## Background
A limb-fitting service needs an above-knee leg prosthesis. It owns the legs, lends them to wearers and refurbishes them for the next one, so they see hard daily use, clumsy handling and repeated workshop visits. Only the socket is personal to the wearer. The service expects 3,000 legs a year. This is a premium product: safety, life and comfort come before price.

## Goals
- Carry a wearer of up to 150 kg.
- Resist bending under weight, so that the wearer can sit down, descend stairs and recover from a stumble; swing freely when unloaded.
- Keep that controlled resistance through the whole bend, which must reach at least 135° for kneeling.
- Let the wearer lock the knee straight by hand, from either side.
- Let the fitter set weight-bearing resistance, bending swing and straightening swing separately, without opening the knee.
- Stay on without belts or straps.
- Need no charging.

## Constraints
- Complete mass: 3.5 kg at most.
- Knee width: 70 mm at most, to pass under trousers.
- The limb may end as little as 100 mm above the knee centre.
- Reference wearer: knee centre 500 mm above the floor, foot about 250 mm long.
- Alignment: at least 6° each way, above the knee and at the ankle.
- Use outdoors and in fresh water, from -10 to +45 °C.
- Strength to ISO 10328 for the 150 kg class.
- The leg must accept the service's stock fittings: 34 mm tubes, clamped over at least 40 mm; four-sided alignment pyramids, 16 mm wide and 12 mm high, held by four M8 set screws; and the M36 x 1.5 socket thread.
- The workshop must be able to open the knee without heat or cutting, and reassemble it.

## Design

## What 150 kg does to the leg
The wearer weighs 1,470 N. I take three load cases. ISO 10328's test loads are higher, and have still to be worked through every piece.

- **Sitting down or stumbling:** the load line passes 68 mm behind the knee, so 1,470 N x 0.068 m = 100 N·m tries to bend it. The lock must hold the same.
- **Push-off, at the knee:** 100 N·m the other way, onto the straight stop.
- **Push-off, at the ankle:** the ball of the foot is 116 mm ahead, so 1,470 N x 0.116 m = 170 N·m.

## Resistance without a battery

| Choice | Options | Decision |
|---|---|---|
| Damper | Linear cylinder on a 25 mm crank, or rotary vane | Vane. Over 150° the crank's lever falls to cos 75° = 26% at both ends. The vane keeps its lever at every angle. |
| Sensing weight | Electronic valve, or a housing that tips under load | Tipping housing. The electronic valve needs charging. |
| Lock | Shut the oil valve, or drop a pawl | Pawl. A shut valve creeps as oil leaks. |
| Foot spring | Carbon blade, or moulded keel | Moulded keel. It suits 3,000 a year and stock sizes, but returns less energy. |

## The vane and its chamber
The chamber has a 46.5 mm bore and is 23 mm wide, round a 19 mm hub. It displaces (23.25² - 9.5²)/2 x 23 = 5,180 mm³ per radian, so 100 N·m takes 19 MPa. A 40 mm bore would need 28 MPa.

A relief valve opens at 34 MPa, or 176 N·m. Its 1.2 mm seat then lifts against 1.13 mm² x 34 MPa = 38 N.

Two screwed steel covers close the chamber. Each carries a PTFE-lined bush for the 16 mm shaft. Their faces are crowned by 0.04 mm, so they press on the divider and keep its oil grooves shut.

Behind the chamber the wall is 4.65 mm at its thinnest. Mean hoop stress is 19.3 x 23.25/4.65 = 97 MPa at 100 N·m.

Oil runs in drilled passages and milled grooves; there are no hoses or cables. The 20 cm³ of silicone oil grows by about 1.1 cm³ over 55 K. The accumulator sweeps 2.1 cm³.

## Braking only when the wearer stands on it
The housing rocks by 4° on an 8 mm pin, 24 mm ahead of the knee axis. Heel load tips it against a rubber bumper. A screw below then pushes a plunger 24 x tan 4° = 1.7 mm across the bending channel. The straightening channel bypasses the plunger, so the knee can always extend.

At push-off the load line is 68 - 24 = 44 mm ahead of the pin. The front stop, 26.5 mm above it, takes 1,470 x 44/26.5 = 2.4 kN.

Two rings in the rear window set the braking and the load at which it starts. I estimate that start at 12 to 29 N·m about the pin. Two needles above them set the swings. The price of the forward pin is that the wearer must largely unload the leg before it swings.

## Straightening, and locking by hand
A spring in a sleeve inside the tube pushes two rods on an 18 mm crank. It gives 50 N x 18 mm = 0.9 N·m on the straight leg. The crank passes dead centre at 82°, after which the spring keeps a seated knee bent.

A lever on each side turns the 13 mm wide pawl. At 29 mm from the axis, 100 N·m puts 3.4 kN on the tooth. The contact is 1.0 x 12.4 mm, which gives about 275 MPa.

## Room for a long limb and a narrow knee
The alignment pyramid screws straight into the knee's head, and its receiver into an anchor cured into the socket floor. The limb ends 86 mm above the knee centre. A separate adapter between head and socket would use up the remaining 14 mm.

The head is a one-piece fork with a slot in each cheek, so it slides over the shaft. Steel hubs then fill the slots and carry the torque.

The socket is a hard shell with a soft, airtight liner and a valve. Holding 3.5 kg at 3 g takes 103 N over roughly 8,700 mm², or 0.12 bar of suction.

## Shin and foot
The tube is 34 x 2.5 mm and 282 mm long, with 42 mm in its clamp. Its section modulus is 1,816 mm³, so 170 N·m gives 94 MPa. That is barely under the 100 to 150 MPa that wet, anodised 7075 endures over a long life, so the notches at its clamped and glued ends must be worked out, and the wall thickened if they need it.

The foot pyramid tips on its front edge, 22 mm ahead of the ankle. Two M8 bolts, 10 mm behind the ankle, share 1,470 x 94/32 = 4.3 kN. Steel sleeves carry their preload past the nylon keel.

## What the main pieces are made of
At 3,000 a year, forging dies pay for the head, frame and housing, and moulds for the covers and keel. Turning suits most of the rest.

| Pieces | Material | Process and what it asks |
|---|---|---|
| Head, frame | Aluminium 7075-T6 | Forged with 3° draft outside and 5° inside, then milled |
| Rocking housing | Titanium Ti-6Al-4V | Forged with the same draft, milled, its bores surface-hardened; the seats of the expander plugs stay rough and unhardened, because the plugs' ribs bite poorly in titanium |
| Vane shaft, chamber covers | Stainless 420 | Turned, the vane milled, hardened, ground |
| Pyramids, receivers | Stainless 420 | Turned, the pyramids' flanks milled, hardened |
| Anchor, drive hubs | Stainless 420 | Investment cast, then milled |
| Lock pawl | Stainless 420 | Milled, hardened |
| Lock levers | Stainless 316 | Investment cast |
| Tube | Aluminium 7075-T6 | Sawn from drawn tube |
| Clamp plate | Aluminium 7075-T6 | Milled |
| Spring sleeve; carrier | Aluminium 6061-T6; acetal | Turned |
| Extension rods | Phosphor bronze | Laser-cut, bent |
| Front and calf covers, pad, side caps | TPU | Injection moulded; slides form undercuts |
| Keel | PA6-GF30 | Moulded from the heel, so fibres run lengthways |
| Foot shell | Rubber | Cured round a last, then peeled off |
| Outer socket | Fabric-filled phenolic (bakelite) | Laid up and cured over the limb's cast |
| Liner | Silicone | Pressed over the limb's cast |
| Vane seals | PTFE | Milled |
| Bumper, straight stops | NBR | Moulded |

I buy the shaft's bushes and seals, O-rings, balls, plugs, pins and standard screws.

## Building it, and opening it again
1. Build the hydraulic unit, set its relief valve and fill it under vacuum.
2. Put rods, stance screw and bumper in the frame, then pin the housing in.
3. Slide the head over the shaft; press in the hubs and fit their screws.
4. Fit the spring from below, then the covers.
5. Bolt up the foot, join it to the tube and knee, and mount the socket.

For service, the side caps prise off, the axle screws and rod pins come out, and a puller draws the hubs by their M4 threads. The head then slides off without heat. The socket's pinch screw stays captive in the laminate.

## Check against the brief
- **150 kg, ISO 10328:** missed. By estimate, the housing peaks at up to 190 MPa beside the lock tooth and 240 MPa at the chamber's rear corner at 100 N·m, above the 100 to 150 MPa that wet, hard-anodised 7075 endures over a long life. So it is forged in titanium Ti-6Al-4V, which endures over 400 MPa even wet. Its bores are surface-hardened, because bare titanium can seize on the steel plunger. Hardening can cost fatigue strength, so the hardened housing and its plugs still need a pressure-fatigue test and a set service life, which must count the peaks at the relief valve's limit: 240 x 34/19.3 = 423 MPa. The model that follows still has two weak spots, keel and frame, which must be mended before release and then tested, because a break at either drops the wearer. The keel works at about 48 MPa, near its fatigue limit, so its flanges must be thickened to suit wet nylon, though that stiffens the foot; their thickness has to be worked out against both. Its life must also come from a cyclic test. The frame's thinned side walls work at about 200 MPa at push-off, also by estimate. They must grow outward under a wider calf cover, within the 70 mm and clear of the lock levers at full bend, until they work below 100 MPa, and need the same test.
- **Resistance through the bend:** 176 N·m limit at every angle; the settings, and the free swing once unloaded, are to be tested.
- **Bend of 135°:** met, 150°.
- **Hand lock from either side:** provided; strength to be tested.
- **Separate settings:** a ring and two needles, through the rear window. The bending needle is in line with the plunger, so it also adds to the braking; how much has to be worked out.
- **No belts:** suction, to be tested on wearers.
- **No charging:** met, nothing in it is electric.
- **3.5 kg:** to be weighed. My estimate is 3.43 kg, of which the titanium housing takes 0.31 kg. That leaves 0.07 kg for the thicker frame and keel, and for a thicker tube if it needs one; their added mass has to be worked out.
- **70 mm width:** met, 61 mm over the lock levers.
- **Limb end at 100 mm:** met, 86 mm.
- **Knee height and foot length:** met, 500 mm and 252 mm.
- **Alignment of 6°:** met, 7° in any one direction at both joints. Beyond about 2° the fitter needs longer and shorter set screws.
- **Water and temperature:** drains and oil reserve provided; to be tested.
- **Stock fittings:** met for the pyramids, 16 x 12 mm with four M8 screws, and the M36 x 1.5 thread. Missed for the tube: the clamp's slit is 37.5 mm long, against 40 mm, and must run 4 mm higher.
- **Opening without heat:** puller threads provided; their load, and the hubs' grip after repeated refits, aren't shown yet.
- **Hard use and clumsy handling:** open until drop and knock tests.
- **3,000 a year, premium price:** processes chosen for it; not costed.

design.py (build123d, millimetres) builds the pieces and their assembly, and ends with product, the parts list, where each made piece names the folder of its shop programs. Its other words: bodies: what moves as one, the first standing still; joins: how the copies of a body hold; joints: a tree, each at 0 in the pose drawn; after: joints that move first; holds_by: the pair that keeps a setting, or hand, or load; flexible: thin and springy; stops: copies that meet at the end of a range; loops: pins that close a linkage; followers: pushed along until they touch; springs: their two ends; order: each copy with the way it comes from, and how far; show: about six seconds of the product at work; stands: false if it is held, hung or bolted down; bends: pressed aside as the other moves; carries: the load of its use; yearly: how many are made in a year; spec: the ratings, loads, sizes and flows of such a product; drives: what moves each axis; tolerances: datums, sizes and fits that matter, by piece. Part 1 of 4:

FILE: design.py
"""Above-knee prosthesis, right leg: suction socket, rotary hydraulic knee, tube adapter and spring foot."""
from functools import cache
from math import atan2, cos, degrees, hypot, radians, sin, sqrt, tan

from build123d import *


# The toes point to -y and the inner side is +x. Sizes of the knee are measured from its axis;
# pairs are (y, z), and angles about the axis run from the rear (+y) toward the top.
KNEE_Z = 500
SIDES, UP, DOWN, FRONT, BACK, FLEXION = (1, -1), (0, 0, 1), (0, 0, -1), (0, -1, 0), (0, 1, 0), (-1, 0, 0)
LEAD = 0.4  # lead-in chamfer
DRAFT = 1  # of moulded pieces
FORGE_STOCK, FORGE_DRAFT, FORGE_DRAFT_INSIDE, FORGE_EDGE = 1.2, 3, 5, 2
TAP_ROOM = 1.5  # of core hole under a tap
HEX_PLAY = 0.05  # across the flats of a hexagon in its broached hole
PITCH, RELIEF = 1, 2  # of the fine threads on made pieces
KNEE_RANGE, ROCKER_RANGE, LOCK_RANGE, ALIGN_RANGE = 150, 4, 25, 7

# Modular prosthetic pyramid and receiver: four flanks on a dome, four M8 set screws
PYRAMID_W, PYRAMID_H, PYRAMID_D, PYRAMID_EDGE, FLANK, ROOT_R = 16, 12, 18, 2.5, 14, 3.2
DOME_R, DOME_FOOT_R = 25, 16.9
DOME_DROP = sqrt(DOME_R**2 - (PYRAMID_D / 2) ** 2)  # from the pyramid's neck down to the dome's centre
RECEIVER_D, RECEIVER_BORE, RECEIVER_SEAT_R, RECEIVER_H = 41, 26.2, 15.5, 12.6
SET_SCREW_Z, SET_SCREW_L, SET_SCREW_TURNS = 7.5, 14, 3.4
PYRAMID_Y, KNEE_NECK_Z, FOOT_NECK_Z = -12, 45.4, 84
PLUG_THREAD, PLUG_FLOOR_Z, PLUG_PILOT = 24, 37.4, 1.6  # M24 x 1 in the yoke
# The knee's pyramid is screwed home and backed off to the next quarter turn; two dog screws key it there and jack its thread tight
PLUG_LIFT, DOG_AT, DOG_THREAD, DOG_SCREW_L, DOG, DOG_HOLE = PITCH / 4, 6.8, 4, 10, (2.5, 2), (2.6, 1.6)

# Tube adapter: the 34 mm modular tube
TUBE_D, TUBE_WALL, TUBE_Y, TUBE_FOOT_Z, TUBE_TOP_Z = 34, 2.5, -4, 98, -120
TUBE_SEAT, SPIGOT_L, SPIGOT_BORE, SPIGOT_ROOT, SPIGOT_GLUE = 34.04, 55, 22, 1, 0.1
ANKLE_COLLAR_D, COLLAR_BELLY, COLLAR_ROUND = 40, 7.5, (22, 6.5)  # the tube receiver: where it is widest, and its radii under and over that
WEEP_D, WEEP_Z, WEEP_ANGLE = 2.5, -0.5, 135  # water that runs down the tube leaves just above the ankle's dome

# Socket: rows of height, centre x, centre y, half width, half depth
SOCKET_ROWS = [(558, 2, -12, 26, 25), (564, 4, -13, 32.5, 28), (570, 4.5, -14.5, 38.5, 32), (577, 5.5, -17, 43, 37.5),
               (594, 5.5, -18.5, 48.5, 46.5), (628, 5.5, -17, 53.5, 54), (666, 6, -15, 58, 60), (710, 6, -12.5, 61, 65),
               (745, 6, -11, 63, 68), (770, 6.5, -10, 64, 70), (900, 6.5, -10, 65.7, 71.7)]
SOCKET_Z, SOCKET_WAIST_Z = SOCKET_ROWS[0][0], 650
SOCKET_LEVELS = (SOCKET_Z, 561.5, 571.5, 586, 604, 622, 636.5, 646.5)
# The brim, from the inner side round the back: angle, height and flare of the hard edge, and how far the soft lip rises and reaches out from there
BRIM = [(0, 775.5, 3, 7.5, 12), (8, 775, 3, 10, 13.5), (16, 775, 3, 14.5, 14), (24, 775, 3, 18, 14), (33, 775.5, 3, 18, 13), (44, 777, 3, 15.5, 10),
        (57, 779, 3, 12, 6.5), (71, 781, 3, 8.5, 3.5), (85, 781, 2.5, 7, 2), (96, 783.5, 1.7, 7, 1), (105, 789, 0.9, 8, 0), (111.5, 798, 0.3, 10, 0),
        (115.5, 808, 0, 15, 0), (118.5, 819, 0, 21, 0), (122, 833, 0, 19, 0), (127, 847, 0, 11, 0), (136, 858, 0, 8, 0), (149, 868, 0, 7, 0),
        (164, 875, 0, 7, 0), (180, 877, 0, 7, 0), (197, 874, 0, 7, 0), (213, 866, 0, 7, 0), (226, 854, 0, 8.5, 0), (237, 837, 0, 10, 0),
        (248, 823.5, 1, 8, 0.5), (260, 816, 2, 6.5, 1), (273, 811, 3.5, 6, 1.5), (285, 807, 4.5, 7, 2.5), (297, 802, 4.5, 8.5, 3),
        (307, 794, 4.5, 10, 3), (318, 786, 4, 7, 3), (332, 780, 3.5, 5.5, 4), (347, 776.5, 3, 5.5, 7.5)]
FLARE_H = 20
SCARPA_ANGLE, SCARPA_SWEEP, SCARPA_DEPTH = 290, 110, 3  # the hollow under the front brim
SOCKET_WALL, INNER_WALL, INNER_FLOOR, NEST_GAP, LIP_GAP = 3, 3, 4, 0.35, 0.4
SOCKET_FLOOR = [(582, 19), (584.5, 13), (589, 8.8), (597, 6), (610, 4.3), (628, 3.3), (643, SOCKET_WALL)]  # height, wall
PATCH_ANGLE, PATCH_Z, PATCH_W, PATCH_H, PATCH_T = 337, 746, 32, 22, 0.6  # the raised patch under the inner brim
# Hook-and-loop pads keep the inner socket down, behind that patch and in the high wall
TAPES, TAPE, TAPE_R = [(PATCH_ANGLE, PATCH_Z), (215, 800)], (25, 16, 1.4), 66

# Socket anchor with the modular M36 x 1.5 thread; the receiver's is cut to 0.1 of play in it
ANCHOR_THREAD, ANCHOR_PITCH, ANCHOR_R, ANCHOR_Z = 36, 1.5, 21.5, 560.5
ANCHOR_H, ANCHOR_TAPPED, ANCHOR_ROOF, ANCHOR_EDGE = 18.8, 13, 3.5, 0.8
# Its three prongs lie between the plies: angle and reach of each
PRONGS, PRONG_W, PRONG_T, PRONG_Z, PRONG_RISE, PRONG_SLOPE, PRONG_BEND, PRONG_EYE = {90: 36, 210: 42.5, 330: 52.5}, 14, 2.2, 15.5, 16, 58, 12, 4
PINCH_Y, PINCH_HALF, PINCH_END, ANCHOR_SLIT, SLIT_ROOT = -23.5, 10, -28.5, 3, 1
JAW_H, JAW_CUT, JAW_SWEEP, JAW_RELIEF_D, JAW_ROOM = 9, 1, 150, 3, 1.3  # a saw cut frees the clamp's jaw from the laminated roof; it holds 70 N m
BULGE_W, BULGE_HALF, BULGE_H = 40, 7.5, 15.4

# Socket valve; heights along its axis from the socket's outer land
VALVE_Z, VALVE_ANGLE, VALVE_DIP = 615, 302, 10
VALVE_RING_D, VALVE_RING_H, VALVE_PORT_D = 40, 3.5, 28.5
VALVE_GRIP, SEAT_THREAD, SEAT_FLANGE_D, SEAT_FLANGE_T, GASKET_T, MOUND_R = 13, 28, 34, 2, 1, 32
BODY_THREAD, BODY_THREAD_END, BODY_FLOOR, BODY_DECK, BODY_TOP = 22, -6, -3, 5, 8
BODY_NOSE_D, SKIN_EDGE, DISC_SEAT, DISC_ROOM = 20.6, 0.8, -12, 10.2  # the body's plain nose ends flush with the socket's wall
BUTTON_D, BUTTON_BORE, BUTTON_H, BUTTON_TRAVEL = 14, 10.4, 10.5, 1.5
VENT_D, VENT_Z = 2, 2.5  # holes in the button's skirt pass the air when it is pressed home
STEM_D, STEM_GRIP, STEM_HEAD_T, DISC_D, AIR_HOLE, INLET_R = 4, 3.5, 2.8, 9, 1.4, 3.2  # the button lets air in past the disc
FLAP_D, FLAP_BORE, FLAP_T, OUTLET_R = 14.6, 8, 0.5, 6.2  # the limb drives air out under the flap

# Yoke: rows of height, half width, front, rear, fullness in front and behind
HEAD_ROWS = [(-12, 24.4, -39.5, 15, 5, 5), (8, 24.4, -39.5, 15, 5, 5), (20, 24, -39.5, 15, 5, 5), (28, 23.3, -38.3, 14, 4.5, 5),
             (34, 21.7, -36, 11.5, 3.8, 4), (38, 19.7, -33, 8.5, 3, 3), (39.6, 18.6, -31.2, 7.4, 2.5, 2.5)]
RING_R, RING_EDGE, YOKE_HALF, CHEEK_X, RECESS_X = 28.5, 2, 27, 21.2, 26
HEAD_REAR, BROW_Y, BROW_Z, CHIN = 6, -34, 20, (-26.5, -9)
FOREHEAD, FOREHEAD_SLOPE = (-35.6, 34), 47  # the flat above the kneeling pad
VAULT_HALF, RIM_WAY_Z, TOOTH_WAY_Y, NAPE_R = 19.8, 22, -22.9, 5
VAULT = [(-21.3, 27.9), (-7, 28.7), (2.5, 31.5)]  # front and top of each step in the head's underside
KEYHOLE_ANGLE, KEYHOLE_W = 223, 13.5
HUB_D, HUB_TIGHT, TONGUE_L, TONGUE_PLAY = 26, 0.015, 22, 0.1  # under the side caps
ARM_L, ARM_W, ARMS = 21.5, 10, (-72, 72)  # the hub's front arm drives the yoke, its rear arm ties the keyhole shut
PULLER_THREAD, PULLER_R, PULLER_ANGLE = 4, 13, 76  # two threads in each hub take a puller that bears on the shaft's end
CAP_R, CAP_RING_R, CAP_TAB_R, CAP_BOSS_R, CAP_NECK, CAP_NOTCH = 24, 16.5, 22.3, 5, 4.5, 31
CAP_LEG_R, CAP_LEG_HOLE, CAP_BARB, CAP_BARB_L = 17.5, 6.2, 0.75, 1.5
PAD_Y, PAD_TOP, PAD_HALF, PAD_PROUD, PAD_BEVEL, PAD_APRON = -33.5, 34.5, (18, 15), 1.2, 2, (16, 2, 5)
PAD_STEP, PAD_STEP_GAP = (-36.5, 27), 1.3  # the pad's seat is shallow in front of the extension stops
# Extension stops, 90 Shore A: their two holes have just closed when metal meets metal, at 0.9 degrees
STOP_POCKET, STOP_ROOT, STOP_TIGHT, STOP_HOLE, STOP_T, STOP_X, STOP_Y = (14, 8.2), 1, 0.1, 3.5, 4, 8.5, -28.4

# Manual lock
LOCK = (-11.5, 32.3)
LOCK_D, LOCK_BORE, LOCK_HEX, COLLAR_D, COLLAR_X, LEVER_X = 5.95, 6, 5, 9, 22, 23.8
LEVER_L, LEVER_T, LEVER_TAB, LEVER_ANGLE, LOCK_TAPPED = 17.5, 2.5, 6.5, -2, 7
PAWL_L, PAWL_W, PAWL_R, PAWL_UNDER, PAWL_ANGLE, PAWL_ROOF_Z = 13, 13, 4, 1.4, -13, 36.6
PAWL_PLAY, PAWL_HEEL, PAWL_LOBE, PAWL_CHIN = 0.3, 11, 0.5, 1.1
TOOTH_R, TOOTH_LAND, TOOTH_TOE, TOOTH_ROOT, TOOTH_RAMP = 30.1, 1.2, 3, 0.5, 45
DETENT_BALL, DETENT_R, DETENT_L, DETENT_BORE_L = 3, 5.5, 11, 19

# Rotary hydraulic unit: 5.2 cm3 a radian, so 100 N m takes 19 MPa
BARREL_R, BLOCK_HALF, RIM_R, RIM_EDGE, COVER_X = 28.3, 16, 27.5, 0.4, 19.4
CREST_R, CREST_AT, CREST_HALF = 27.6, (2.3, 0.2), 6.2  # the rib round the barrel's back
FURROW_W, FURROW_DEPTH, FURROW_END_D, FURROW_ARC = 6, 0.4, 25, (-45, 65)  # on each side of that rib
CHAMBER_R, CHAMBER_HALF, CHAMBER_FLOOR, CHAMBER_CORNERS, ROTOR_R = 23.25, 11.5, -4, (5.2, 3.2), 9.6
VANE_T, VANE_SHOE, VANE_ANGLE, VANE_GAP, SIDE_GAP = 8, 6.6, 165, 0.1, 0.12
JOURNAL_D, BEARING_D, BEARING_W, BEARING_TIGHT = 16, 18, 6, 0.04  # wrapped bush ISO 3547, at 133 MPa when the relief valve opens
SPLINE_D, SPLINE_FLATS, SPLINE_TIGHT, FLUTE_R, FLUTES = 15.5, 13, 0.03, 1.1, (-60, -30, 0, 30, 60)
AXLE_THREAD, AXLE_L, AXLE_HEAD_D, AXLE_HEAD_T = 6, 10, 30, 1.6
COVER_THREAD, COVER_SEAT, COVER_PILOT, COVER_SEAL_X, COVER_THREAD_X = 50, 48, 47.98, 15, 15.9
COVER_GROOVE, COVER_BACKUP_T, COVER_HUB_D, COVER_SPIGOT_D, SPIGOT_GAP = (45.6, 0.5, 3), 0.7, 26, 19.6, 0.2
CROWN, CROWN_R = 0.04, 22.5  # each cover's face is crowned; screwed home, it presses on the divider with 7 kN and keeps the oil grooves shut
THRUST_D, THRUST_BORE, THRUST_T, THRUST_PLAY = 25.6, 22.1, 0.8, 0.05  # each washer is ground to suit its side, and so centres the vane
GLAND_D, GLAND_L, SHAFT_SEAL_W, CORNER_RING_T = 19, 3, 2, 0.7
WAVE_WASHER, WAVE_T, WAVE_FREE, WAVES = (18.7, 16.3), 0.1, 0.7, 6  # 7 N on the corner ring
AXLE_PIN_R, COVER_PIN_R, CAP_PIN_R, COVER_PIN_HOLE = 10, 19, 5, (4, 2.5)  # holes for the pin spanners
SEAL_SLOT, SEAL_T, SEAL_GROOVE, CORD_D = 3, 1.5, 3.2, 2
SEAL_OVER, CORD_OVER = 0.09, 0.4  # the PTFE seals and their cords are so much larger than their room, and still tight at -10 C
NOSE_Y, NOSE_Z, BLOCK_REAR, BLOCK_Z = -32.5, 19.5, 15.3, -43
PIVOT = (-24, -30.5)
PIVOT_D, PIVOT_SEAT, PIVOT_L, BUSH_D, BUSH_L, BUSH_FLANGE_D = 8, 7.97, 45, 10, 12, 12

# Oil circuit, filled with 20 cm3 of 100 cSt silicone oil
# Flexion: rear chamber, plunger, swing valve at -x, return main, return ball at -x, front chamber.
# Extension: front chamber, port, swing valve at +x, return main, return ball at +x, rear chamber.
# The vane's shoe shuts the port between 11 and 5 degrees and leaves only the bleed; its seal strip stops short of both.
# The main, the accumulator and the needles' seals stay at 3 bar. Over 34 MPa (176 N m) the relief valve lets the rear chamber into the main.
OIL_D, SEAT_D, GROOVE_DEPTH, BRANCH_DEPTH = 2.5, 2.6, 3.5, 1.5
SWING_X, SWING_Z, SWING_BORE, SWING_MOUTH, SWING_END, SWING_BALL, BALL_LIFT = 6.7, -36.5, 4.5, 12, -13.3, 3.5, 0.4
SWING_DRILL, SWING_REAMED = 4.3, 20
MAIN_Y, MAIN_D, MAIN_PLUG = -11, 3.3, (4, 4)
FEED, LINK, DRAIN, OUTLET, RELIEF_AT = (-16.5, -14.3), (-19.5, -9), (MAIN_Y, -18.8), (16, -12.5), (9, -12.5)
PLUNGER_IN, PLUNGER_OUT, INLET_W = (0, -21.5), (0, -17), 4
RETURNS, RETURN_BALL, RETURN_BORE, RETURN_SEAT, RETURN_LIFT = {1: (7, -19), -1: (MAIN_Y, -10)}, 4, 5, 3, 0.9  # the covers stop these balls
# grooves in the divider's two faces, closed by the covers, and their shallow branches to the relief valve
GROOVES = {1: [[(OUTLET[0], -3), OUTLET, RETURNS[1], PLUNGER_IN], [LINK, FEED]],
           -1: [[PLUNGER_OUT, FEED], [RETURNS[-1], (-14, -3)], [DRAIN, PLUNGER_IN, RETURNS[1]]]}
BRANCHES = {1: [OUTLET, RELIEF_AT], -1: [RETURNS[1], RELIEF_AT]}
RELIEF_SEAT, RELIEF_END, RELIEF_TAPPED, RELIEF_SCREW_L = 1.2, 8.6, 8.5, 3
RISER_Y, PORT_Z, BLEED_Z, BLEED_D = -25.6, 2.6, -2, 0.75
FILL_THREAD, FILL_CORE, FILL_TAPPED, FILL_DEPTH = 5, 4.2, 6.7, 8
OIL_PLUG_D, OIL_PLUG_L, PLUG_SWELL = 3, 3.6, 0.08  # expander plugs, and how far their ribs bite when they are set
PLUNGER_D, PLUNGER_PLAY, PLUNGER_Z, PLUNGER_L, PLUNGER_ROOF = 5, 0.01, -47.5, 26.25, -14.5
# With the rocker tipped, the plunger's nose overlaps its inlet by 0.3 to 1.1 and meters the oil: from under 40 N m at 80 degrees a second up to the relief valve's limit.
TAPER, TAPER_L = 0.08, 0.8
PLUNGER_SEAL, BACKUP_T, PLUNGER_MOUTH = 12, 0.8, (6, 3.3)
PLUNGER_NECK, PLUNGER_KEEPER = (3, 3.1, 8.1), (-2.6, -41)  # a pin in the neck keeps the plunger in when the unit is out of its frame
SWING_SPOT_D, SWING_TAPPED, NEEDLE_HEAD = 7, 9, 7
NEEDLE_THREAD, NEEDLE_PITCH, NEEDLE_L, NEEDLE_STEM, NEEDLE_SEAL, KEY_HEX = 6, 0.5, 22, 7, 9.7, 2
KEEPER_D, KEEPER_L, KEEPER_DROP = 2, 26, 2.5  # a pin behind both needles, so that they cannot be screwed out of their seals

# Accumulator: 2.1 cm3, drawn half full at 20 C; it is full at 80 C and keeps 0.5 cm3 in reserve at -10 C
# While the unit is filled, an M3 screw through the plug holds the piston back at half stroke.
STORE_Y, STORE_Z, STORE_FEED_Z, STORE_BOSS = -23.5, -48, -37.8, (6, 5)
STORE_OUTSIDE, STORE_D, STORE_L, STORE_HEAD, STORE_FILL = 18, 13, 46.5, 2.5, 8
NIPPLE_THREAD, NIPPLE_PITCH, NIPPLE_L, NIPPLE_BORE, NIPPLE_GLAND = 5, 0.8, 7.3, 1.5, (7.4, 0.78)
STORE_THREAD, STORE_TAPPED, STORE_PLUG_L, STORE_FLANGE_T, STORE_KEY = 15, 7, 5.5, 1.5, 4
STORE_POCKET_D, PLUG_POCKET, PISTON_L, PISTON_POCKET, PISTON_SEAL, PISTON_TAPPED = 11.4, 4, 22.5, 15.5, 20.5, 3.5

# Stance setting
STANCE_THREAD, STANCE_PITCH, STANCE_Z, STANCE_RING_Z, RING_D, RING_H, PIN_HOLE, PIN_HOLES = 8, 0.5, -77, -65, 18, 4.5, 2.1, 8
NUT_NECK_D, NUT_H, DRAG_Z, DRAG_L = 10.4, 8, -71, 12
# An E-clip DIN 6799 - 6 on the stance screw's tail meets a rebate under the shelf at the highest setting
CLIP_GROOVE_D, CLIP_GROOVE_W, CLIP_LAND, CLIP_D, CLIP_T, CLIP_MOUTH, REBATE_Y = 6, 0.75, 1.2, 12, 0.7, 5.3, 7
BUMPER_T, BUMPER_SQUEEZE = 12, 1.2  # 80 Shore A: the brake is on at 12 N m about the rocker pin, or 29 with the nut run up
STANCE_DOWN, STANCE_UP, NUT_SET, NEEDLE_SET = 0.35, 0.45, 2, 0.25  # travel of the settings
ROCKER_STOP, ROCKER_STOP_R = (28, 14, 1.5), 2

# Frame
FRAME_IN, FRAME_HALF, RIB_HALF = 18.7, 22, 23.6
FRAME_FRONT, FRAME_REAR, FRAME_TOP, BASE_Z, FRAME_BOTTOM, REAR_EDGE = -39.5, 18, 4, -123, -162, 4
BACK_EDGE = [(FRAME_REAR, -61), (14.5, -54), (14.5, -39), (13, -36), (4, -28.5)]  # its corner is bevelled for the head in kneeling, with the rocker tipped
CRADLE, CRADLE_R = (1, -0.9), 30.3  # clears the yoke's rings at both ends of the rocker's travel
RIB_BEND, RIB_R, RIB_SWEEP, RIB_W, RIB_TOP, RIB_TAIL = (-1.5, -73.5), 38, 77, 6, 1.5, 18
LABEL_AT, LABEL_L, LABEL_W, LABEL_ANGLE = (-3.5, -66), 64, 13, 78
PIVOT_BOSS_R, PIVOT_DIMPLE, STRUT_W, STRUT_L, STRUT_ANGLE = 5.8, 3, 3, 28, -34
SPUR_AT, SPUR_R, SPUR_W, SPUR_ARC, SPUR_GROOVE, GROOVE_ARC = (-13.8, -16), 15.5, 3.6, (180, 55), (1, 0.5), (182, 30)  # the grooved crescent above that boss
PIVOT_WALL_X, PIVOT_WALL_Z = 17, -39.5  # the side walls are thicker from under the rocker pin up to the bridge
ROD_WAY_Y, ROD_WAY_ROOT, ROD_WAY_REAR, ROD_WAY_Z, ROD_CORNER_Y = -16.5, 5.2, 11.9, -55.5, 6  # the side walls are hollowed for the rods' upper ends
BRIDGE_Z, WALL_Y, WINDOW_HALF, FLOOR_Z = (-22, FRAME_TOP), 11.3, 10.5, -111.5
SHELF_Z, SHELF_HALF, SHELF_Y = (-77, -67), 8, -7.5
BOSS_D, BOSS_Z = 17, -82
CLAMP_R, LUG_HALF, LUG_Y, LUG_TOP, SLIT_W, SLIT_TOP = 20.5, 13, 22.5, -119, 3, -126
CLAMP_SCREW, CLAMP_SEAT_X, COVER_SCREW, COVER_TAPPED = (17.5, -147), 9, (-6.5, 17.5), 6

# Extension assist
CRANK_R, CRANK_ANGLE, CRANK_THREAD, CRANK_PIN_L = 18, -10, 5, 6
ROD_L, ROD_W, ROD_T, ROD_X, ROD_EYE, ROD_END_R = 83, 6, 1.5, 19.55, 3.5, 4
ROD_BLADE, ROD_JOG, JOG_ANGLE, JOG_R = 25.5, 2.75, 15, 3  # each rod runs between cover and cheek, and then steps into the frame
# Each rod bows backward, round the rocker pin's wall in full flexion: start, end and depth of the bow in its front and its rear edge
ROD_BOWS = (10, 33, 4.7), (8, 28, 2.5)
SLEEVE_D, SLEEVE_BORE, SLEEVE_THREAD, SLEEVE_END = 20, 15, 18, -158.5
SLEEVE_LIP, SLEEVE_DRAIN, CARRIER_VENT, CARRIER_PLAY = 4, 4, 3, 0.25  # the lip keeps water and grit out; the spring's room breathes and drains
CROSS_PIN_D, SADDLE_W, CAP_THREAD, CAP_L = 4.9, 5, 16, 7
CARRIER_L, CARRIER_ABOVE, CARRIER_BORE, CARRIER_POCKET = 52, 4, 12, 43

# Covers: rows as for the yoke
COVER_ROWS = [(-164, 22.9, -26.9, 24.9, 2.1, 3.3), (-160, 24.2, -28.3, 25.8, 2.1, 3.5), (-142, 26.2, -32.5, 26, 2.5, 3.6),
              (-124, 28, -36.1, 25.8, 3, 4), (-113, 25.3, -38.3, 24, 3.6, 4), (-100, 24.7, -40.7, 23, 4, 4), (-85, 23.3, -43, 22, 4.4, 4),
              (-58, 22.1, -45.8, 20, 4.8, 4), (-22, 21.9, -46.8, 20, 5, 4), (2, 21.9, -46, 20, 5, 4), (17, 20.3, -44.4, 20, 5, 4)]
COVER_TOP, COVER_BEVEL, WING_LEAN = COVER_ROWS[-1][0], 5, 3.4
COVER_GAP, COVER_WALL, PANEL_T, CUFF_BEVEL = 0.3, 2.2, 1.2, (11, 5)
CUFF_CORED = 18.8  # the cuff's rear corners are cored out so far
PEG, PEG_HOLE, PEG_BARB, FINGER_X, FINGER_Z, FINGER_L = (-24, -48), 5, 0.3, 11, (6, 13), 2.3  # hold the calf cover's sides and tips down
BADGE_W, BADGE_H, BADGE_TOP, BADGE_Y = 26, 18.5, 6, -45.5

# Foot: outlines at each height. Each has three lines: from the heel to the inner ball, round the toes, and from the outer ball back to the heel
FOOT_RINGS = {
    -2: [(0, 48), (17, 40), (26, 15), (19, -28), (16, -72), (23, -122),
         (17, -158), (13, -175), (7, -180), (-2, -180), (-18, -177), (-28, -170), (-39, -157), (-44, -142),
         (-45, -115), (-37, -70), (-30, -28), (-26, 15), (-17, 40)],
    3: [(0, 54), (20, 45), (31, 16), (24, -28), (21, -72), (29, -124),
        (22, -160), (17.5, -182), (8, -189), (-3, -188), (-20, -185), (-31, -178), (-42.5, -164), (-49, -146),
        (-50, -116), (-41, -70), (-34, -28), (-31, 16), (-20, 45)],
    8: [(0, 57.5), (22.5, 47), (34, 16), (28, -28), (25, -72), (32, -125),
        (24.5, -161), (19.5, -185), (8.5, -193), (-3.5, -192), (-21, -188), (-32, -181), (-44, -166), (-51, -147),
        (-54, -116), (-43, -70), (-36, -28), (-33, 16), (-22, 47)],
    13: [(0, 59), (23, 48), (35, 16), (30, -28), (27, -71), (32.5, -123),
         (24.5, -161), (19.5, -184.5), (8.5, -192.5), (-3.5, -191), (-20, -185), (-31, -177), (-42.5, -161), (-49.5, -143),
         (-54, -115), (-42.5, -69), (-36, -28), (-33, 16), (-22, 48)],
    17: [(0, 59), (23, 48), (35, 16), (31, -27), (28, -70), (32, -120),
         (23.5, -159), (18, -181), (8.5, -188), (-2.5, -184), (-18, -178), (-29, -168), (-40, -152), (-47, -136),
         (-52, -112), (-41, -68), (-36, -27), (-33, 16), (-22, 48)],
    21: [(0, 59), (23, 48), (35, 16), (31.5, -26), (28.5, -67), (30.5, -114),
         (21.5, -150), (16, -168), (9, -173), (0, -166), (-14.5, -160), (-26, -151), (-37, -137), (-43.5, -124),
         (-48, -104), (-39.5, -65), (-35.5, -26), (-33, 16), (-22, 48)],
    26: [(0, 58), (22, 47), (34, 17), (32, -23), (29, -62), (28.5, -103),
         (21, -127), (15, -136), (9, -139), (3, -139), (-10.5, -136), (-22, -130), (-32, -120), (-38, -109),
         (-41, -93), (-37.5, -60), (-35, -23), (-32, 17), (-21, 47)],
    33: [(0, 56), (20.5, 45.5), (33, 18), (32, -19), (29, -53), (26.5, -86),
         (19, -107), (13, -114), (8, -117), (2, -119), (-8, -118), (-17, -113), (-25, -105), (-30, -97),
         (-34, -81), (-35, -52), (-34, -19), (-31, 18), (-20, 46)],
    40: [(0, 53.5), (19, 44), (31.5, 19), (32, -15), (29, -44), (25, -71),
         (18, -90), (12, -98), (7, -102), (1, -104), (-6, -103), (-13, -100), (-19, -94), (-24, -86),
         (-29, -71), (-32.5, -45), (-33, -15), (-30, 19), (-19, 44)],
    55: [(0, 50), (17.5, 42), (29, 20), (31.5, -7), (29, -28), (24, -46),
         (17, -60), (12, -66), (7, -69.5), (2, -71), (-4, -70.5), (-9, -68), (-14, -64), (-18, -59),
         (-23, -49), (-28.5, -29), (-31, -7), (-28, 20), (-17, 42)],
    67: [(0, 48), (17, 41), (28, 21), (31.5, -2), (28.5, -20), (23.5, -33),
         (17, -43), (12, -47.5), (7, -50), (2, -51), (-4, -50.5), (-9, -48.5), (-14, -45), (-18, -41),
         (-22, -35), (-27, -20), (-30, -2), (-27, 21), (-16, 41)],
    77: [(0, 48), (17, 41), (27.5, 22), (31.5, 0), (28.5, -16), (23.5, -27),
         (17, -35), (12, -39), (7, -41.5), (2, -42.5), (-4, -42), (-9, -40.5), (-14, -37.5), (-18, -34),
         (-22, -29), (-27, -17), (-30, 0), (-26, 22), (-16, 41)]}
CLEFTS = {9: 1.7, 10: 1, 11: 1, 12: 0.9}  # the outlines' points that lie between two toes, and how deep each cleft is for its height
CLEFT_DEPTHS = [(-2, 2), (8, 3.4), (13, 3.2), (17, 2.8), (20, 2.2), (23, 0.9), (26, 0), (77, 0)]  # height, depth: they run out on the instep
TOE_ROUND = [(0, 1), (0.07, 0.58), (0.25, 0.14), (0.5, 0)]  # from a cleft to the toe's crest: part of the way, part of the depth
SANDAL_GAP = [(1.6, -159), (-4.6, -200), 2]  # root, mouth and width of the slit beside the big toe
# nails: centre, width, length
NAILS, NAIL_DEPTH, TOE_SPLAY = [((9.5, -180.5), 15, 15), ((-11.8, -183), 9, 8), ((-25, -177), 6.5, 6.5), ((-35.5, -165.5), 6.5, 6.5), ((-45, -149), 4.5, 6)], 0.5, -8
SHELL_TOP, FOOT_CAP_T, FOOT_OPENING = max(FOOT_RINGS), 3, (45, 60, 16)
SHELL_WALL, SHELL_SOLE, SOCK_T, SOCK_TOP, FOOT_CAP_LIP, WELL_Y = 2, 2.6, 0.6, 65, 3, -34
TOE_ROOT, TOE_POCKET_Y, COUNTER_Y, HEEL_CATCH = ((-50, -130), (2, -152)), -135, 34, 4
INSTEP, INSTEP_SLOPE, INSTEP_HALF, INSTEP_LEAN = (-150, 8), 25.5, 12, 20  # the room for the keel under the instep: its start, slope, half width and flanks
SOLE_Z = SHELL_SOLE + SOCK_T
# Keel: a tapered I-beam with a heel arm; it runs right to the toe, and the foot rolls off on an arc under its ball
KEEL_W, KEEL_Z, KEEL_T, KEEL_SEAT, KEEL_TIP, FOOT_BALL_Y = 38, 66, 36, 23, -144, -116
KEEL_FLANGE, KEEL_WEB, KEEL_RIB, KEEL_RIBS = 4, 3, 2.6, (KEEL_TIP, -128, -113, -88, -66, -46, -28, -18.7, 2.6, 17.4, 39)
# Twin webs carry the shear from the pyramid's front edge back to the bolts: width over both, rear corners of their bays, and the pocket between them
TWIN_WEBS_W, TWIN_BAY_R, TWIN_POCKET, TWIN_POCKET_Y, TWIN_POCKET_R = 17, 5, (10.5, 16.5), -8.1, 2
ROLL_R, ROLL_ANGLE, ARCH_R, TOE_T, TOE_FLANGE = 85, 20, 80, 2, 3.3
BAY_RIM = 0.5  # the bays' rims are rounded, to spare the sock
HEEL_END, HEEL_T, HEEL_LEDGE, CUSHION_L = 41, 11, 7, 46  # the cushion under the heel arm gives 5 mm at heel strike
# The bolts stand side by side behind the ankle, where the keel's bending moment has run out
FOOT_BOLT_X, FOOT_BOLT_Y, FOOT_BOLT_HOLE, FOOT_BOLT_L, FOOT_TAPPED, FOOT_PLATE_D = 9.2, 10, 8.4, 50, 10, 44
KEEL_SLEEVE_D, KEEL_SLEEVE_PLAY = 12, 0.1  # the bolts' preload runs through steel sleeves, and little of it through the nylon
KEEL_HOLE_R, KEEL_HOLE_WEB, KEEL_CORE_DRAFT = 2, 3.5, 0.6
CLAMP_PLATE, CLAMP_PLATE_T, CLAMP_PLATE_EDGE, CLAMP_PLATE_SINK = (KEEL_W, 23, 3), 5.5, 1.5, 17.92  # spreads the ankle's moment over the keel


def polar(r, angle, about=(0, 0)):
    return about[0] + r * cos(radians(angle)), about[1] + r * sin(radians(angle))


def swung(point, angle, about=(0, 0)):
    """Where a point (y, z) goes when it is flexed by that angle."""
    u, v = point[0] - about[0], point[1] - about[1]
    return polar(hypot(u, v), degrees(atan2(v, u)) - angle, about)


def dome_z(r):
    """Height of the dome at that radius, from the pyramid's neck."""
    return sqrt(DOME_R**2 - r**2) - DOME_DROP


def seated(ball, bore, hole):
    """How far a ball's centre lies short of the end of a drilled bore when it shuts the oil hole there."""
    return sqrt(ball**2 - hole**2) / 2 - (bore - hole) / 2 * POINT


POINT, JIG_POINT = tan(radians(20)), tan(radians(31))  # points of 140 and 118 degree drills, as a part of their radius
CRANK = polar(CRANK_R, CRANK_ANGLE)
CROSS_PIN = (TUBE_Y, CRANK[1] - sqrt(ROD_L**2 - (CRANK[0] - TUBE_Y) ** 2))
CARRIER_Z = CROSS_PIN[1] + CARRIER_ABOVE - CARRIER_L
SADDLE_Z = CARRIER_L - CARRIER_ABOVE - CROSS_PIN_D / 2
LEDGE_Z = swung((WALL_Y, BLOCK_Z), ROCKER_RANGE, PIVOT)[1]
HUB_X = (CHEEK_X + RECESS_X) / 2
COVER_HUB_X = CHEEK_X - THRUST_T - THRUST_PLAY
BEARING_X = CHEEK_X - SPIGOT_GAP - BEARING_W
VAULT_Z, NAPE_Z = VAULT[0][1], VAULT[-1][1]
PLUG_FOOT = PLUG_FLOOR_Z + PLUG_LIFT - KNEE_NECK_Z
BRIDGE_Y = NOSE_Y - ROCKER_STOP[2]
BALL_Y = SWING_END + seated(SWING_BALL, SWING_DRILL, SEAT_D)
NEEDLE_Y = BALL_Y + SWING_BALL / 2 + BALL_LIFT
KEEPER = (NEEDLE_Y + NEEDLE_L + NEEDLE_SET + KEEPER_D / 2, SWING_Z - KEEPER_DROP)
STANCE_SHOULDER = SHELF_Z[1] + STANCE_DOWN - STANCE_Z
REBATE_Z = STANCE_Z + CLIP_LAND + CLIP_T + STANCE_UP
FILL_BALL_Z = NOSE_Z - FILL_DEPTH + seated(SWING_BALL, FILL_CORE, SEAT_D)
RETURN_X = CHAMBER_HALF - RETURN_LIFT - RETURN_BALL / 2
RETURN_DEPTH = CHAMBER_HALF - RETURN_X + seated(RETURN_BALL, RETURN_BORE, RETURN_SEAT)
RELIEF_X = RELIEF_END - seated(SWING_BALL, FILL_CORE, RELIEF_SEAT)
PISTON_Z = STORE_Z - STORE_HEAD - STORE_FILL - PISTON_L
STORE_SEAT_Z = STORE_Z - STORE_L + STORE_PLUG_L - PLUG_POCKET
BUMPER_Z = BLOCK_Z - BUMPER_T + BUMPER_SQUEEZE
SEAT_Z = -VALVE_GRIP - GASKET_T * 0.85  # the valve seat's flange squeezes its gasket
SEAT_END = SEAT_Z - SEAT_FLANGE_T
RECEIVER_TOP = ANCHOR_Z + ANCHOR_TAPPED - 0.5 - KNEE_Z - KNEE_NECK_Z
PINCH_Z = JAW_H / 2
TUBE_L = KNEE_Z + TUBE_TOP_Z - TUBE_FOOT_Z
HEEL_Z = KEEL_Z - KEEL_T - CLAMP_PLATE_T
FOOT_BOLTS = [(side * FOOT_BOLT_X, FOOT_BOLT_Y) for side in SIDES]
ROLL_REAR, ROLL_FRONT = (polar(ROLL_R, 270 + way * ROLL_ANGLE, (FOOT_BALL_Y, SOLE_Z + ROLL_R)) for way in SIDES)

# Coil springs: wire, outside, active coils, free length, fitted length
SPRINGS = {"extension": (1.6, 11.3, 21, 80, CARRIER_Z + CARRIER_POCKET - SLEEVE_END - CAP_L),
           "plunger": (0.5, 4.4, 5.5, 10, PLUNGER_ROOF - PLUNGER_Z - PLUNGER_L),
           "check": (0.25, 3.2, 9, 9.5, 8),
           "relief": (0.75, 4, 10, 15.1, 11),
           "accumulator": (1.3, 11, 10, 41, PISTON_Z + PISTON_POCKET - STORE_SEAT_Z),
           "detent": (0.55, 3, 12, 14, DETENT_L),
           "valve": (0.7, 9.8, 3, 15, 7)}


# ---------------------------------------------------------------- sketches and cutters

def across(x=0.0):
    """A plane square to the knee axis, with (y, z) as its coordinates."""
    return Plane.YZ.offset(x)


def facing(y=0.0):
    """A plane that looks forward, with (x, z) as its coordinates."""
    return Plane.XZ.offset(-y)


def nearest(sketch, *points):
    return [sketch.vertices().sort_by_distance((*p, 0))[0] for p in points]


def sharp_edges(body):
    """The edges at which two faces meet at an angle."""
    normals = {}
    for face in body.faces():
        for edge in face.edges():
            normals.setdefault(edge, []).append(face.normal_at(edge @ 0.5))
    return [edge for edge, pair in normals.items() if pair[0].dot(pair[-1]) < 0.98]


def outline(points, rounds=None):
    """A closed outline. A third number is the radius of the arc that ends at that point; rounds: {corner: radius}."""
    with BuildSketch() as sketch:
        with BuildLine():
            for a, b in zip(points, points[1:] + points[:1]):
                if len(b) == 3:
                    RadiusArc(a[:2], b[:2], b[2])
                else:
                    Line(a[:2], b)
        make_face()
        for corner, radius in (rounds or {}).items():
            fillet(nearest(sketch, points[corner][:2]), radius)
    return sketch.sketch


def half_section(*points):
    """The half section (radius, z) of a turned piece."""
    return Plane.XZ * outline(list(points))


def panel(u0, u1, v0, v1, radius=0.0):
    return outline([(u0, v0), (u1, v0), (u1, v1), (u0, v1)], dict.fromkeys(range(4), radius) if radius else None)


def bore(at, along, *steps, point=0.0, lead=0.0):
    """The room of a hole: steps of (diameter, depth), with a drill's point at the end and a chamfer at the mouth."""
    r = steps[0][0] / 2
    points, top = [(0, 0)] + ([(r + lead, 0)] if lead else []), lead
    for d, depth in steps:
        points += [(d / 2, top), (d / 2, depth)]
        top = depth
    with BuildPart() as room:
        revolve(half_section(*points, (0, top + point * steps[-1][0] / 2)), Axis.Z)
    return Plane(at, z_dir=along) * room.part


def tapped(at, along, d, pitch, depth):
    """The room of a blind thread and of its core hole."""
    return bore(at, along, (d, depth), (d - pitch, depth + TAP_ROOM), point=POINT)


def hexagon(flats):
    return outline([polar(flats / sqrt(3), 60 * k) for k in range(6)])


def washer(outside, inside, height):
    with BuildPart() as ring:
        with BuildSketch():
            Circle(outside / 2)
            if inside:
                Circle(inside / 2, mode=Mode.SUBTRACT)
        extrude(amount=height)
    return ring.part


def arc_slot(centre, radius, start, sweep, width):
    with BuildSketch() as slot:
        with BuildLine(mode=Mode.PRIVATE):
            arc = CenterArc(centre, radius, start, sweep)
        SlotArc(arc.edge(), width)
    return slot.sketch


def blend(rows, at):
    """The row at that height, on curves that pass through the given rows and never overshoot them."""
    rates = [[(v - u) / (b[0] - a[0]) for u, v in zip(a, b)] for a, b in zip(rows, rows[1:])]
    slopes = [rates[0], *([2 * p * q / (p + q) if p * q > 0 else 0 for p, q in zip(a, b)] for a, b in zip(rates, rates[1:])), rates[-1]]
    k = sum(row[0] < at for row in rows[1:-1])
    h = rows[k + 1][0] - rows[k][0]
    t = (at - rows[k][0]) / h
    return [(1 + 2 * t) * (1 - t) ** 2 * a + t * (1 - t) ** 2 * h * p + t * t * (3 - 2 * t) * b + t * t * (t - 1) * h * q
            for a, b, p, q in zip(rows[k], rows[k + 1], slopes[k], slopes[k + 1])]


def loop(points, knots=None):
    """A smooth closed curve through the points."""
    return Wire([Edge.make_spline([Vector(p) for p in points], periodic=True, parameters=knots or list(range(len(points) + 1)))])


def sculpted(rows, count, wall=0.0):
    """A smooth upright body through rows of (z, half width, front, rear, fullness in front, fullness behind)."""
    loops = []
    for k in range(count + 1):
        z, half, front, rear, *full = blend(rows, rows[0][0] + (rows[-1][0] - rows[0][0]) * k / count)
        points = []
        for angle in range(90, 450, 10):
            u, v = polar(1, angle)
            n = full[v > 0]
            size = (abs(u) ** n + abs(v) ** n) ** (-1 / n)
            points.append(((half - wall) * u * size, (front + rear) / 2 + ((rear - front) / 2 - wall) * v * size, z))
        loops.append(loop(points))
    return Solid.make_loft(loops)


# ---------------------------------------------------------------- socket

def girth(ring):
    return loop(ring, [row[0] for row in BRIM] + [360])


def rim(outside, inside):
    """Rings of points over the half-round edge that joins two stacks of rings: its outer half and its inner half, each up to the crest."""
    middles, bows = [(a + b) / 2 for a, b in zip(outside[-1], inside[-1])], []
    for k, (edge, middle) in enumerate(zip(outside[-1], middles)):
        crest = (edge - middle).cross(middles[(k + 1) % len(middles)] - middles[k - 1]).normalized() * (edge - middle).length
        bows.append([middle + (edge - middle) * u + crest * v for u, v in (polar(1, angle) for angle in range(0, 181, 30))])
    rings = list(zip(*bows))
    return rings[:4], rings[:2:-1]


def skin(*stacks):
    """The faces of one side of a vessel: its flat floor, and a band for each stack of rings."""
    return [Face(girth(stacks[0][0])), *(face for rings in stacks for face in Shell.make_loft([girth(ring) for ring in rings]).faces())]


def cup(outside, inside):
    """An open vessel with a round rim, between the stacks of its two sides."""
    return Solid(Shell([face for stacks, edge in zip((outside, inside), rim(outside[-1], inside[-1])) for face in skin(*stacks, edge)])).fix()


def socket_point(angle, z, inset=0.0):
    _, x, y, a, b = blend(SOCKET_ROWS, z)
    low, high = (blend(SOCKET_ROWS, level)[4] for level in (SOCKET_WAIST_Z, SOCKET_ROWS[-2][0]))
    aside = min(abs(angle - SCARPA_ANGLE) / SCARPA_SWEEP, 0.5)
    inset += SCARPA_DEPTH * cos(radians(180 * aside)) ** 2 * min(max((b - low) / (high - low), 0), 1) ** 2
    return Vector(x + (a - inset) * cos(radians(angle)), y + (b - inset) * sin(radians(angle)), z)


def on_socket(angle, z, inset=0.0):
    """The plane that touches the socket's wall there, looking outward."""
    along, upward = (socket_point(angle + u, z + v, inset) - socket_point(angle - u, z - v, inset) for u, v in ((5, 0), (0, 5)))
    return Plane(socket_point(angle, z, inset), x_dir=along, z_dir=along.cross(upward))


def socket_end(levels):
    """Level rings of points round the socket, from (height, inset)."""
    return [[socket_point(angle, z, inset) for angle, *_ in BRIM] for z, inset in levels]


def socket_stacks(levels, inset, ease=0.0):
    """Rings of points from the socket's end up its wall, and on over the flare of its brim, which is eased in by so much."""
    starts = [top - SOCKET_WALL / 2 - FLARE_H for _, top, *_ in BRIM]
    wall = [[socket_point(row[0], SOCKET_WAIST_Z + (start - SOCKET_WAIST_Z) * part, inset) for row, start in zip(BRIM, starts)]
            for part in (0, 0.15, 0.5, 0.85, 1)]
    flare = [[socket_point(row[0], start + FLARE_H * part / 3, inset - (row[2] - ease) * (part / 3) ** 2) for row, start in zip(BRIM, starts)] for part in range(4)]
    return [socket_end(levels) + wall[:1], wall, flare]


def socket_body(levels):
    return Solid.make_loft([girth(ring) for ring in socket_end(levels)])


def socket_core(depth):
    """The socket's lower part as a solid, so deep inside the outer socket's inner face."""
    return socket_body([(z, wall + depth) for z, wall in SOCKET_FLOOR[1:] + [(SOCKET_WAIST_Z, SOCKET_WALL)]])


VALVE_WAY = Vector(*polar(cos(radians(VALVE_DIP)), VALVE_ANGLE), -sin(radians(VALVE_DIP)))
VALVE = Plane(socket_point(VALVE_ANGLE, VALVE_Z, -0.5), x_dir=(*polar(1, VALVE_ANGLE + 90), 0), z_dir=VALVE_WAY)
ANCHOR = Pos(0, PYRAMID_Y, ANCHOR_Z)
TAPE_PLACES = [on_socket(angle, z, SOCKET_WALL).location for angle, z in TAPES]


def outer_stacks():
    """The rings of the outer socket's outside and of its inside."""
    return socket_stacks([(z, 0) for z in SOCKET_LEVELS], 0), socket_stacks(SOCKET_FLOOR, SOCKET_WALL)


def socket_swellings():
    """The land for the valve, the bulge over the pinch screw and the raised patch."""
    y, low = PYRAMID_Y + PINCH_Y, SOCKET_Z - 0.4
    with BuildPart() as land:
        with BuildSketch(VALVE):
            Circle(VALVE_RING_D / 2 + 0.5)
        extrude(amount=-10, taper=-5 * DRAFT)
        add(socket_core(-1.5), mode=Mode.SUBTRACT)
    with BuildPart() as bulge:
        extrude(Plane.XY.offset(low) * panel(-BULGE_W / 2, BULGE_W / 2, y - BULGE_HALF, y + BULGE_HALF), BULGE_H, taper=-DRAFT)
        fillet(bulge.edges(), 2.5)
    with BuildPart() as patch:
        with BuildSketch(on_socket(PATCH_ANGLE, PATCH_Z)):
            RectangleRounded(PATCH_W, PATCH_H, 3)
        extrude(amount=8, both=True)
        for inset, mode in ((-PATCH_T, Mode.INTERSECT), (SOCKET_WALL / 2, Mode.SUBTRACT)):
            add(socket_body([(PATCH_Z + k * PATCH_H / 3, inset) for k in range(-2, 3)]), mode=mode)
    return [land.part, bulge.part, patch.part]


def jaw_room():
    """What a dummy keeps free of resin: the way of the receiver, and the room round the clamp's jaw, lug and screw."""
    low = SOCKET_Z - ANCHOR_Z - 1
    with BuildPart() as room:
        with BuildSketch(Plane.XY.offset(low)):
            Circle(ANCHOR_R + JAW_ROOM)
        extrude(amount=SLIT_H + 0.5 - low, taper=DRAFT)
        extrude(Plane.XY.offset(low) * panel(-PINCH_HALF - 2, PINCH_HALF + 6.5, PINCH_END - 1, PINCH_Y + 12, 1), JAW_H + JAW_CUT - low, taper=DRAFT)
    return ANCHOR * room.part

def socket_ports():
    """The valve seat's hole, and the key's way to the pinch screw."""
    return [bore(VALVE.origin + VALVE_WAY, -VALVE_WAY, (VALVE_PORT_D, 15)), ANCHOR * bore((PINCH_HALF + 3, PINCH_Y, PINCH_Z), (1, 0, 0), (5, 30))]


def make_outer_socket():
    """Laminated round the anchor's roof and prongs."""
    with BuildPart() as socket:
        add(cup(*outer_stacks()))
        for swelling in socket_swellings():
            add(swelling)
        for room in (jaw_room(), ANCHOR * anchor_body(), *socket_ports()):
            add(room, mode=Mode.SUBTRACT)
    return socket.part


def inner_stacks():
    """The rings of the inner socket's outside and of its inside; above the hard edge its lip rolls outward."""
    lifts = (1, 0.85, 0.55, 0.25, 0, 0, 0)
    outside = socket_stacks([(z + NEST_GAP * lift / 3, wall + NEST_GAP) for (z, wall), lift in zip(SOCKET_FLOOR, (0, *lifts[1:]))], SOCKET_WALL + NEST_GAP, LIP_GAP)
    inside = socket_stacks([(z + INNER_FLOOR * lift, wall + NEST_GAP + INNER_WALL) for (z, wall), lift in zip(SOCKET_FLOOR, lifts)], SOCKET_WALL + NEST_GAP + INNER_WALL, LIP_GAP)
    bows = []
    for (angle, _, flare, rise, reach), a, b in zip(BRIM, outside[-1][-1], inside[-1][-1]):
        out, up, lean = (a - b).normalized(), Vector(UP), 2 * flare / FLARE_H
        knee, end = (out * lean + up) * rise * 0.6, out * reach + up * rise
        ways = [(t, (knee * (1 - 2 * t) + end * t).normalized()) for t in (1 / 3, 2 / 3, 1)]
        bows.append([((a + b) / 2 + knee * 2 * t * (1 - t) + end * t * t, (out * way.Z - up * way.dot(out)) * INNER_WALL / 2) for t, way in ways])
    return [[*stacks, [stacks[-1][-1], *([middle + half * side for middle, half in ring] for ring in zip(*bows))]] for stacks, side in zip((outside, inside), SIDES)]


def make_tape(proud=0.0):
    """A closed hook-and-loop pad, as it lies in the socket's wall; or its bed, open so far outward."""
    width, height, thick = TAPE
    with BuildPart() as tape:
        with BuildSketch(Plane.XZ):
            with Locations((0, -TAPE_R)):
                Circle(TAPE_R + proud)
                Circle(TAPE_R - thick, mode=Mode.SUBTRACT)
            Rectangle(width, width, mode=Mode.INTERSECT)
        extrude(amount=height / 2, both=True)
    return tape.part


def tape_beds():
    return [place * make_tape(0.5) for place in TAPE_PLACES]


def valve_mound():
    """The valve seat's flange lies flush in a rounded mound, so that no edge meets the skin."""
    with BuildPart() as mound:
        revolve(half_section((0, SEAT_END), (SEAT_FLANGE_D / 2 + 1, SEAT_END), (MOUND_R, -7, -18), (MOUND_R, -3), (0, -3)), Axis.Z)
        add(bore((0, 0, SEAT_END), UP, (SEAT_FLANGE_D + 0.6, -SEAT_END - VALVE_GRIP)), mode=Mode.SUBTRACT)
    return VALVE * mound.part & socket_core(1.5)


def valve_hole(length):
    return bore(VALVE.offset(-VALVE_GRIP).origin, VALVE_WAY, (SEAT_THREAD + 0.4, length))


def make_inner_socket():
    """Soft and airtight; its flared brim stands over the hard socket's edge and gives under the seat bone."""
    with BuildPart() as socket:
        add(cup(*inner_stacks()))
        add(valve_mound())
        add([valve_hole(VALVE_GRIP), *tape_beds()], mode=Mode.SUBTRACT)
    return socket.part


def prong_line(reach):
    """The knee and the tip of a prong's underside."""
    return (reach - PRONG_RISE / tan(radians(PRONG_SLOPE)), PRONG_Z), (reach, PRONG_Z + PRONG_RISE)


def prong_side(reach, thick=PRONG_T):
    """A prong from the side, so thick: it runs out from the roof and turns up along the socket's wall."""
    (knee, _), tip = prong_line(reach)
    return outline([(0, PRONG_Z), (knee, PRONG_Z), tip, polar(thick, PRONG_SLOPE + 90, tip), (knee - thick * tan(radians(PRONG_SLOPE / 2)), PRONG_Z + thick),
                    (0, PRONG_Z + thick)], {1: PRONG_BEND, 4: PRONG_BEND - thick})


def anchor_body(stock=0.0):
    """The anchor's outside, with that much stock under it. Resin keys into an eye in each prong."""
    with BuildPart() as body:
        with BuildSketch(Plane.XY.offset(-stock)) as plan:
            Circle(ANCHOR_R - 0.1)
            add(panel(-PINCH_HALF, PINCH_HALF, PINCH_END, 0, 0.8))
            fillet(nearest(plan, *((side * PINCH_HALF, -19) for side in SIDES)), 3.2)
        extrude(amount=JAW_H + stock)
        revolve(half_section((0, -stock), (ANCHOR_R, -stock), (ANCHOR_R, ANCHOR_H - ANCHOR_EDGE), (ANCHOR_R - ANCHOR_EDGE, ANCHOR_H, -ANCHOR_EDGE), (0, ANCHOR_H)), Axis.Z)
        for angle, reach in PRONGS.items():
            prong = extrude(Plane.XZ * prong_side(reach), PRONG_W, both=True, mode=Mode.PRIVATE)
            ends = extrude(panel(0, reach - 0.3, -PRONG_W / 2, PRONG_W / 2, 5), 2 * ANCHOR_H, mode=Mode.PRIVATE)
            add(Rot(0, 0, angle) * ((prong & ends) - bore((reach - 1.7 * PRONG_EYE, 0, 0), UP, (PRONG_EYE, 2 * ANCHOR_H))))
    return body.part


def anchor_blank(hole):
    with BuildPart() as blank:
        add(anchor_body())
        add(bore((0, 0, 0), UP, (hole, ANCHOR_TAPPED), (ANCHOR_THREAD - ANCHOR_PITCH - 0.2, ANCHOR_H - ANCHOR_ROOF)), mode=Mode.SUBTRACT)
    return blank.part


JAW_ENDS = [Vector(polar((ANCHOR_R + ANCHOR_THREAD / 2) / 2, angle - 90)) for angle in (0, JAW_SWEEP)]
JAW_CHORD = Plane((JAW_ENDS[0] + JAW_ENDS[1]) / 2, x_dir=JAW_ENDS[0] - JAW_ENDS[1], z_dir=UP).offset(JAW_H)
JAW_RELIEF = ((*polar(ANCHOR_R, JAW_SWEEP - 90), JAW_H + JAW_CUT / 2), (*polar(-1, JAW_SWEEP - 90), 0))
SLIT_H = JAW_H + JAW_CUT + SLIT_ROOT


def make_anchor():
    with BuildPart() as anchor:
        add(anchor_blank(ANCHOR_THREAD))
        extrude(facing() * panel(-ANCHOR_SLIT / 2, ANCHOR_SLIT / 2, -SLIT_H, SLIT_H, SLIT_ROOT), -PINCH_END, mode=Mode.SUBTRACT)
        extrude(JAW_CHORD * panel(-30, 30, 0, 30), JAW_CUT, mode=Mode.SUBTRACT)
        add(bore(*JAW_RELIEF, (JAW_RELIEF_D, 6)), mode=Mode.SUBTRACT)
        add(bore((2 * PINCH_HALF, PINCH_Y, PINCH_Z), (-1, 0, 0), (9.5, PINCH_HALF), (5.5, 2 * PINCH_HALF), (5, 3 * PINCH_HALF + 3)), mode=Mode.SUBTRACT)
    return anchor.part


# ---------------------------------------------------------------- valve

FLAP_Z = BODY_FLOOR + FLAP_T  # the spring stands on the flap's inner rim
AIR_HOLES = [polar(r, 90 * k + turn) for r, turn in ((INLET_R, 0), (OUTLET_R, 45)) for k in range(4)]
VENTS = [((*polar(BUTTON_D / 2, angle), VENT_Z), (*polar(-1, angle), 0)) for angle in range(45, 360, 90)]


def make_valve_seat():
    """Its thread stops well short of the limb, and the plain bore beyond has a round edge."""
    r, inner, plain, flange, run_out = SEAT_THREAD / 2, BODY_THREAD / 2, (BODY_THREAD - PITCH) / 2, SEAT_FLANGE_D / 2, BODY_THREAD_END - RELIEF
    with BuildPart() as seat:
        revolve(half_section((plain, SEAT_END + SKIN_EDGE), (plain + SKIN_EDGE, SEAT_END, -SKIN_EDGE), (flange - SKIN_EDGE, SEAT_END),
                             (flange, SEAT_END + SKIN_EDGE, -SKIN_EDGE), (flange, SEAT_Z), (r, SEAT_Z),
                             (r, VALVE_RING_H - LEAD), (r - LEAD, VALVE_RING_H), (inner + 0.9, VALVE_RING_H), (inner + 0.5, VALVE_RING_H - LEAD),
                             (inner + 0.5, 0.3), (inner, 0.3), (inner, run_out), (plain, run_out)), Axis.Z)
    return seat.part


def make_valve_ring():
    r, inner = VALVE_RING_D / 2, SEAT_THREAD / 2
    with BuildPart() as ring:
        revolve(half_section((inner, 0), (r, 0), (r, VALVE_RING_H - 0.5), (r - 1.5, VALVE_RING_H + 1, -1.5), (r - 2.5, VALVE_RING_H + 1),
                             (r - 4, VALVE_RING_H - 0.2), (inner, VALVE_RING_H - 0.2)), Axis.Z)
    return ring.part


def valve_body_blank():
    r, head, pocket, guide, nose, room = BODY_THREAD / 2, 16, BUTTON_D / 2 + 0.5, STEM_D / 2 + 0.05, BODY_NOSE_D / 2, DISC_ROOM / 2
    with BuildPart() as blank:
        revolve(half_section((guide, DISC_SEAT), (room, DISC_SEAT), (room, SEAT_END + LEAD), (room + LEAD, SEAT_END, -LEAD), (nose - SKIN_EDGE, SEAT_END),
                             (nose, SEAT_END + SKIN_EDGE, -SKIN_EDGE), (nose, BODY_THREAD_END), (r, BODY_THREAD_END + 0.7), (r, 1.2), (r - 0.7, 1.2),
                             (r - 0.7, VALVE_RING_H), (head, VALVE_RING_H), (head, BODY_TOP), (pocket + 1.5, BODY_TOP), (pocket, BODY_TOP - 1.5),
                             (pocket, BODY_FLOOR), (guide, BODY_FLOOR)), Axis.Z)
    return blank.part


def make_valve_body():
    with BuildPart() as body:
        add(valve_body_blank())
        with BuildSketch(Plane.XY.offset(BODY_DECK)):  # a drop-shaped grip is left standing
            Circle(17)
            add(outline([polar(11, 80), polar(11 / cos(radians(55)), 135), polar(11, 190), (*polar(11, 315), -11), (*polar(11, 20), -11)], {1: 4.5}), mode=Mode.SUBTRACT)
            Circle(11, mode=Mode.SUBTRACT)
        extrude(amount=BODY_TOP, mode=Mode.SUBTRACT)
        add([bore((*at, BODY_FLOOR), DOWN, (AIR_HOLE, BODY_FLOOR - SEAT_END)) for at in AIR_HOLES], mode=Mode.SUBTRACT)
    return body.part


def make_valve_button():
    r, roof = BUTTON_D / 2, SPRINGS["valve"][4] - BUTTON_TRAVEL
    with BuildPart() as button:
        revolve(half_section((0, 0), (r - LEAD, 0), (r, LEAD), (r, BUTTON_H - 1.5), (2, BUTTON_H, -16), (0, BUTTON_H)), Axis.Z)
        add(bore((0, 0, 0), UP, (BUTTON_BORE, roof), (STEM_D, roof + STEM_GRIP)), mode=Mode.SUBTRACT)
        add([bore(at, way, (VENT_D, 3)) for at, way in VENTS], mode=Mode.SUBTRACT)
    return button.part


def make_valve_stem():
    r, top = STEM_D / 2 - 0.02, FLAP_Z + SPRINGS["valve"][4] + STEM_GRIP - DISC_SEAT + GASKET_T * 0.85
    with BuildPart() as stem:
        revolve(half_section((0, -STEM_HEAD_T), (DISC_D / 2 - SKIN_EDGE, -STEM_HEAD_T), (DISC_D / 2, SKIN_EDGE - STEM_HEAD_T, -SKIN_EDGE), (DISC_D / 2, 0),
                             (r, 0), (r, top - LEAD), (r - LEAD, top), (0, top)), Axis.Z)
    return stem.part


def make_valve_disc():
    return washer(DISC_D, STEM_D, GASKET_T)
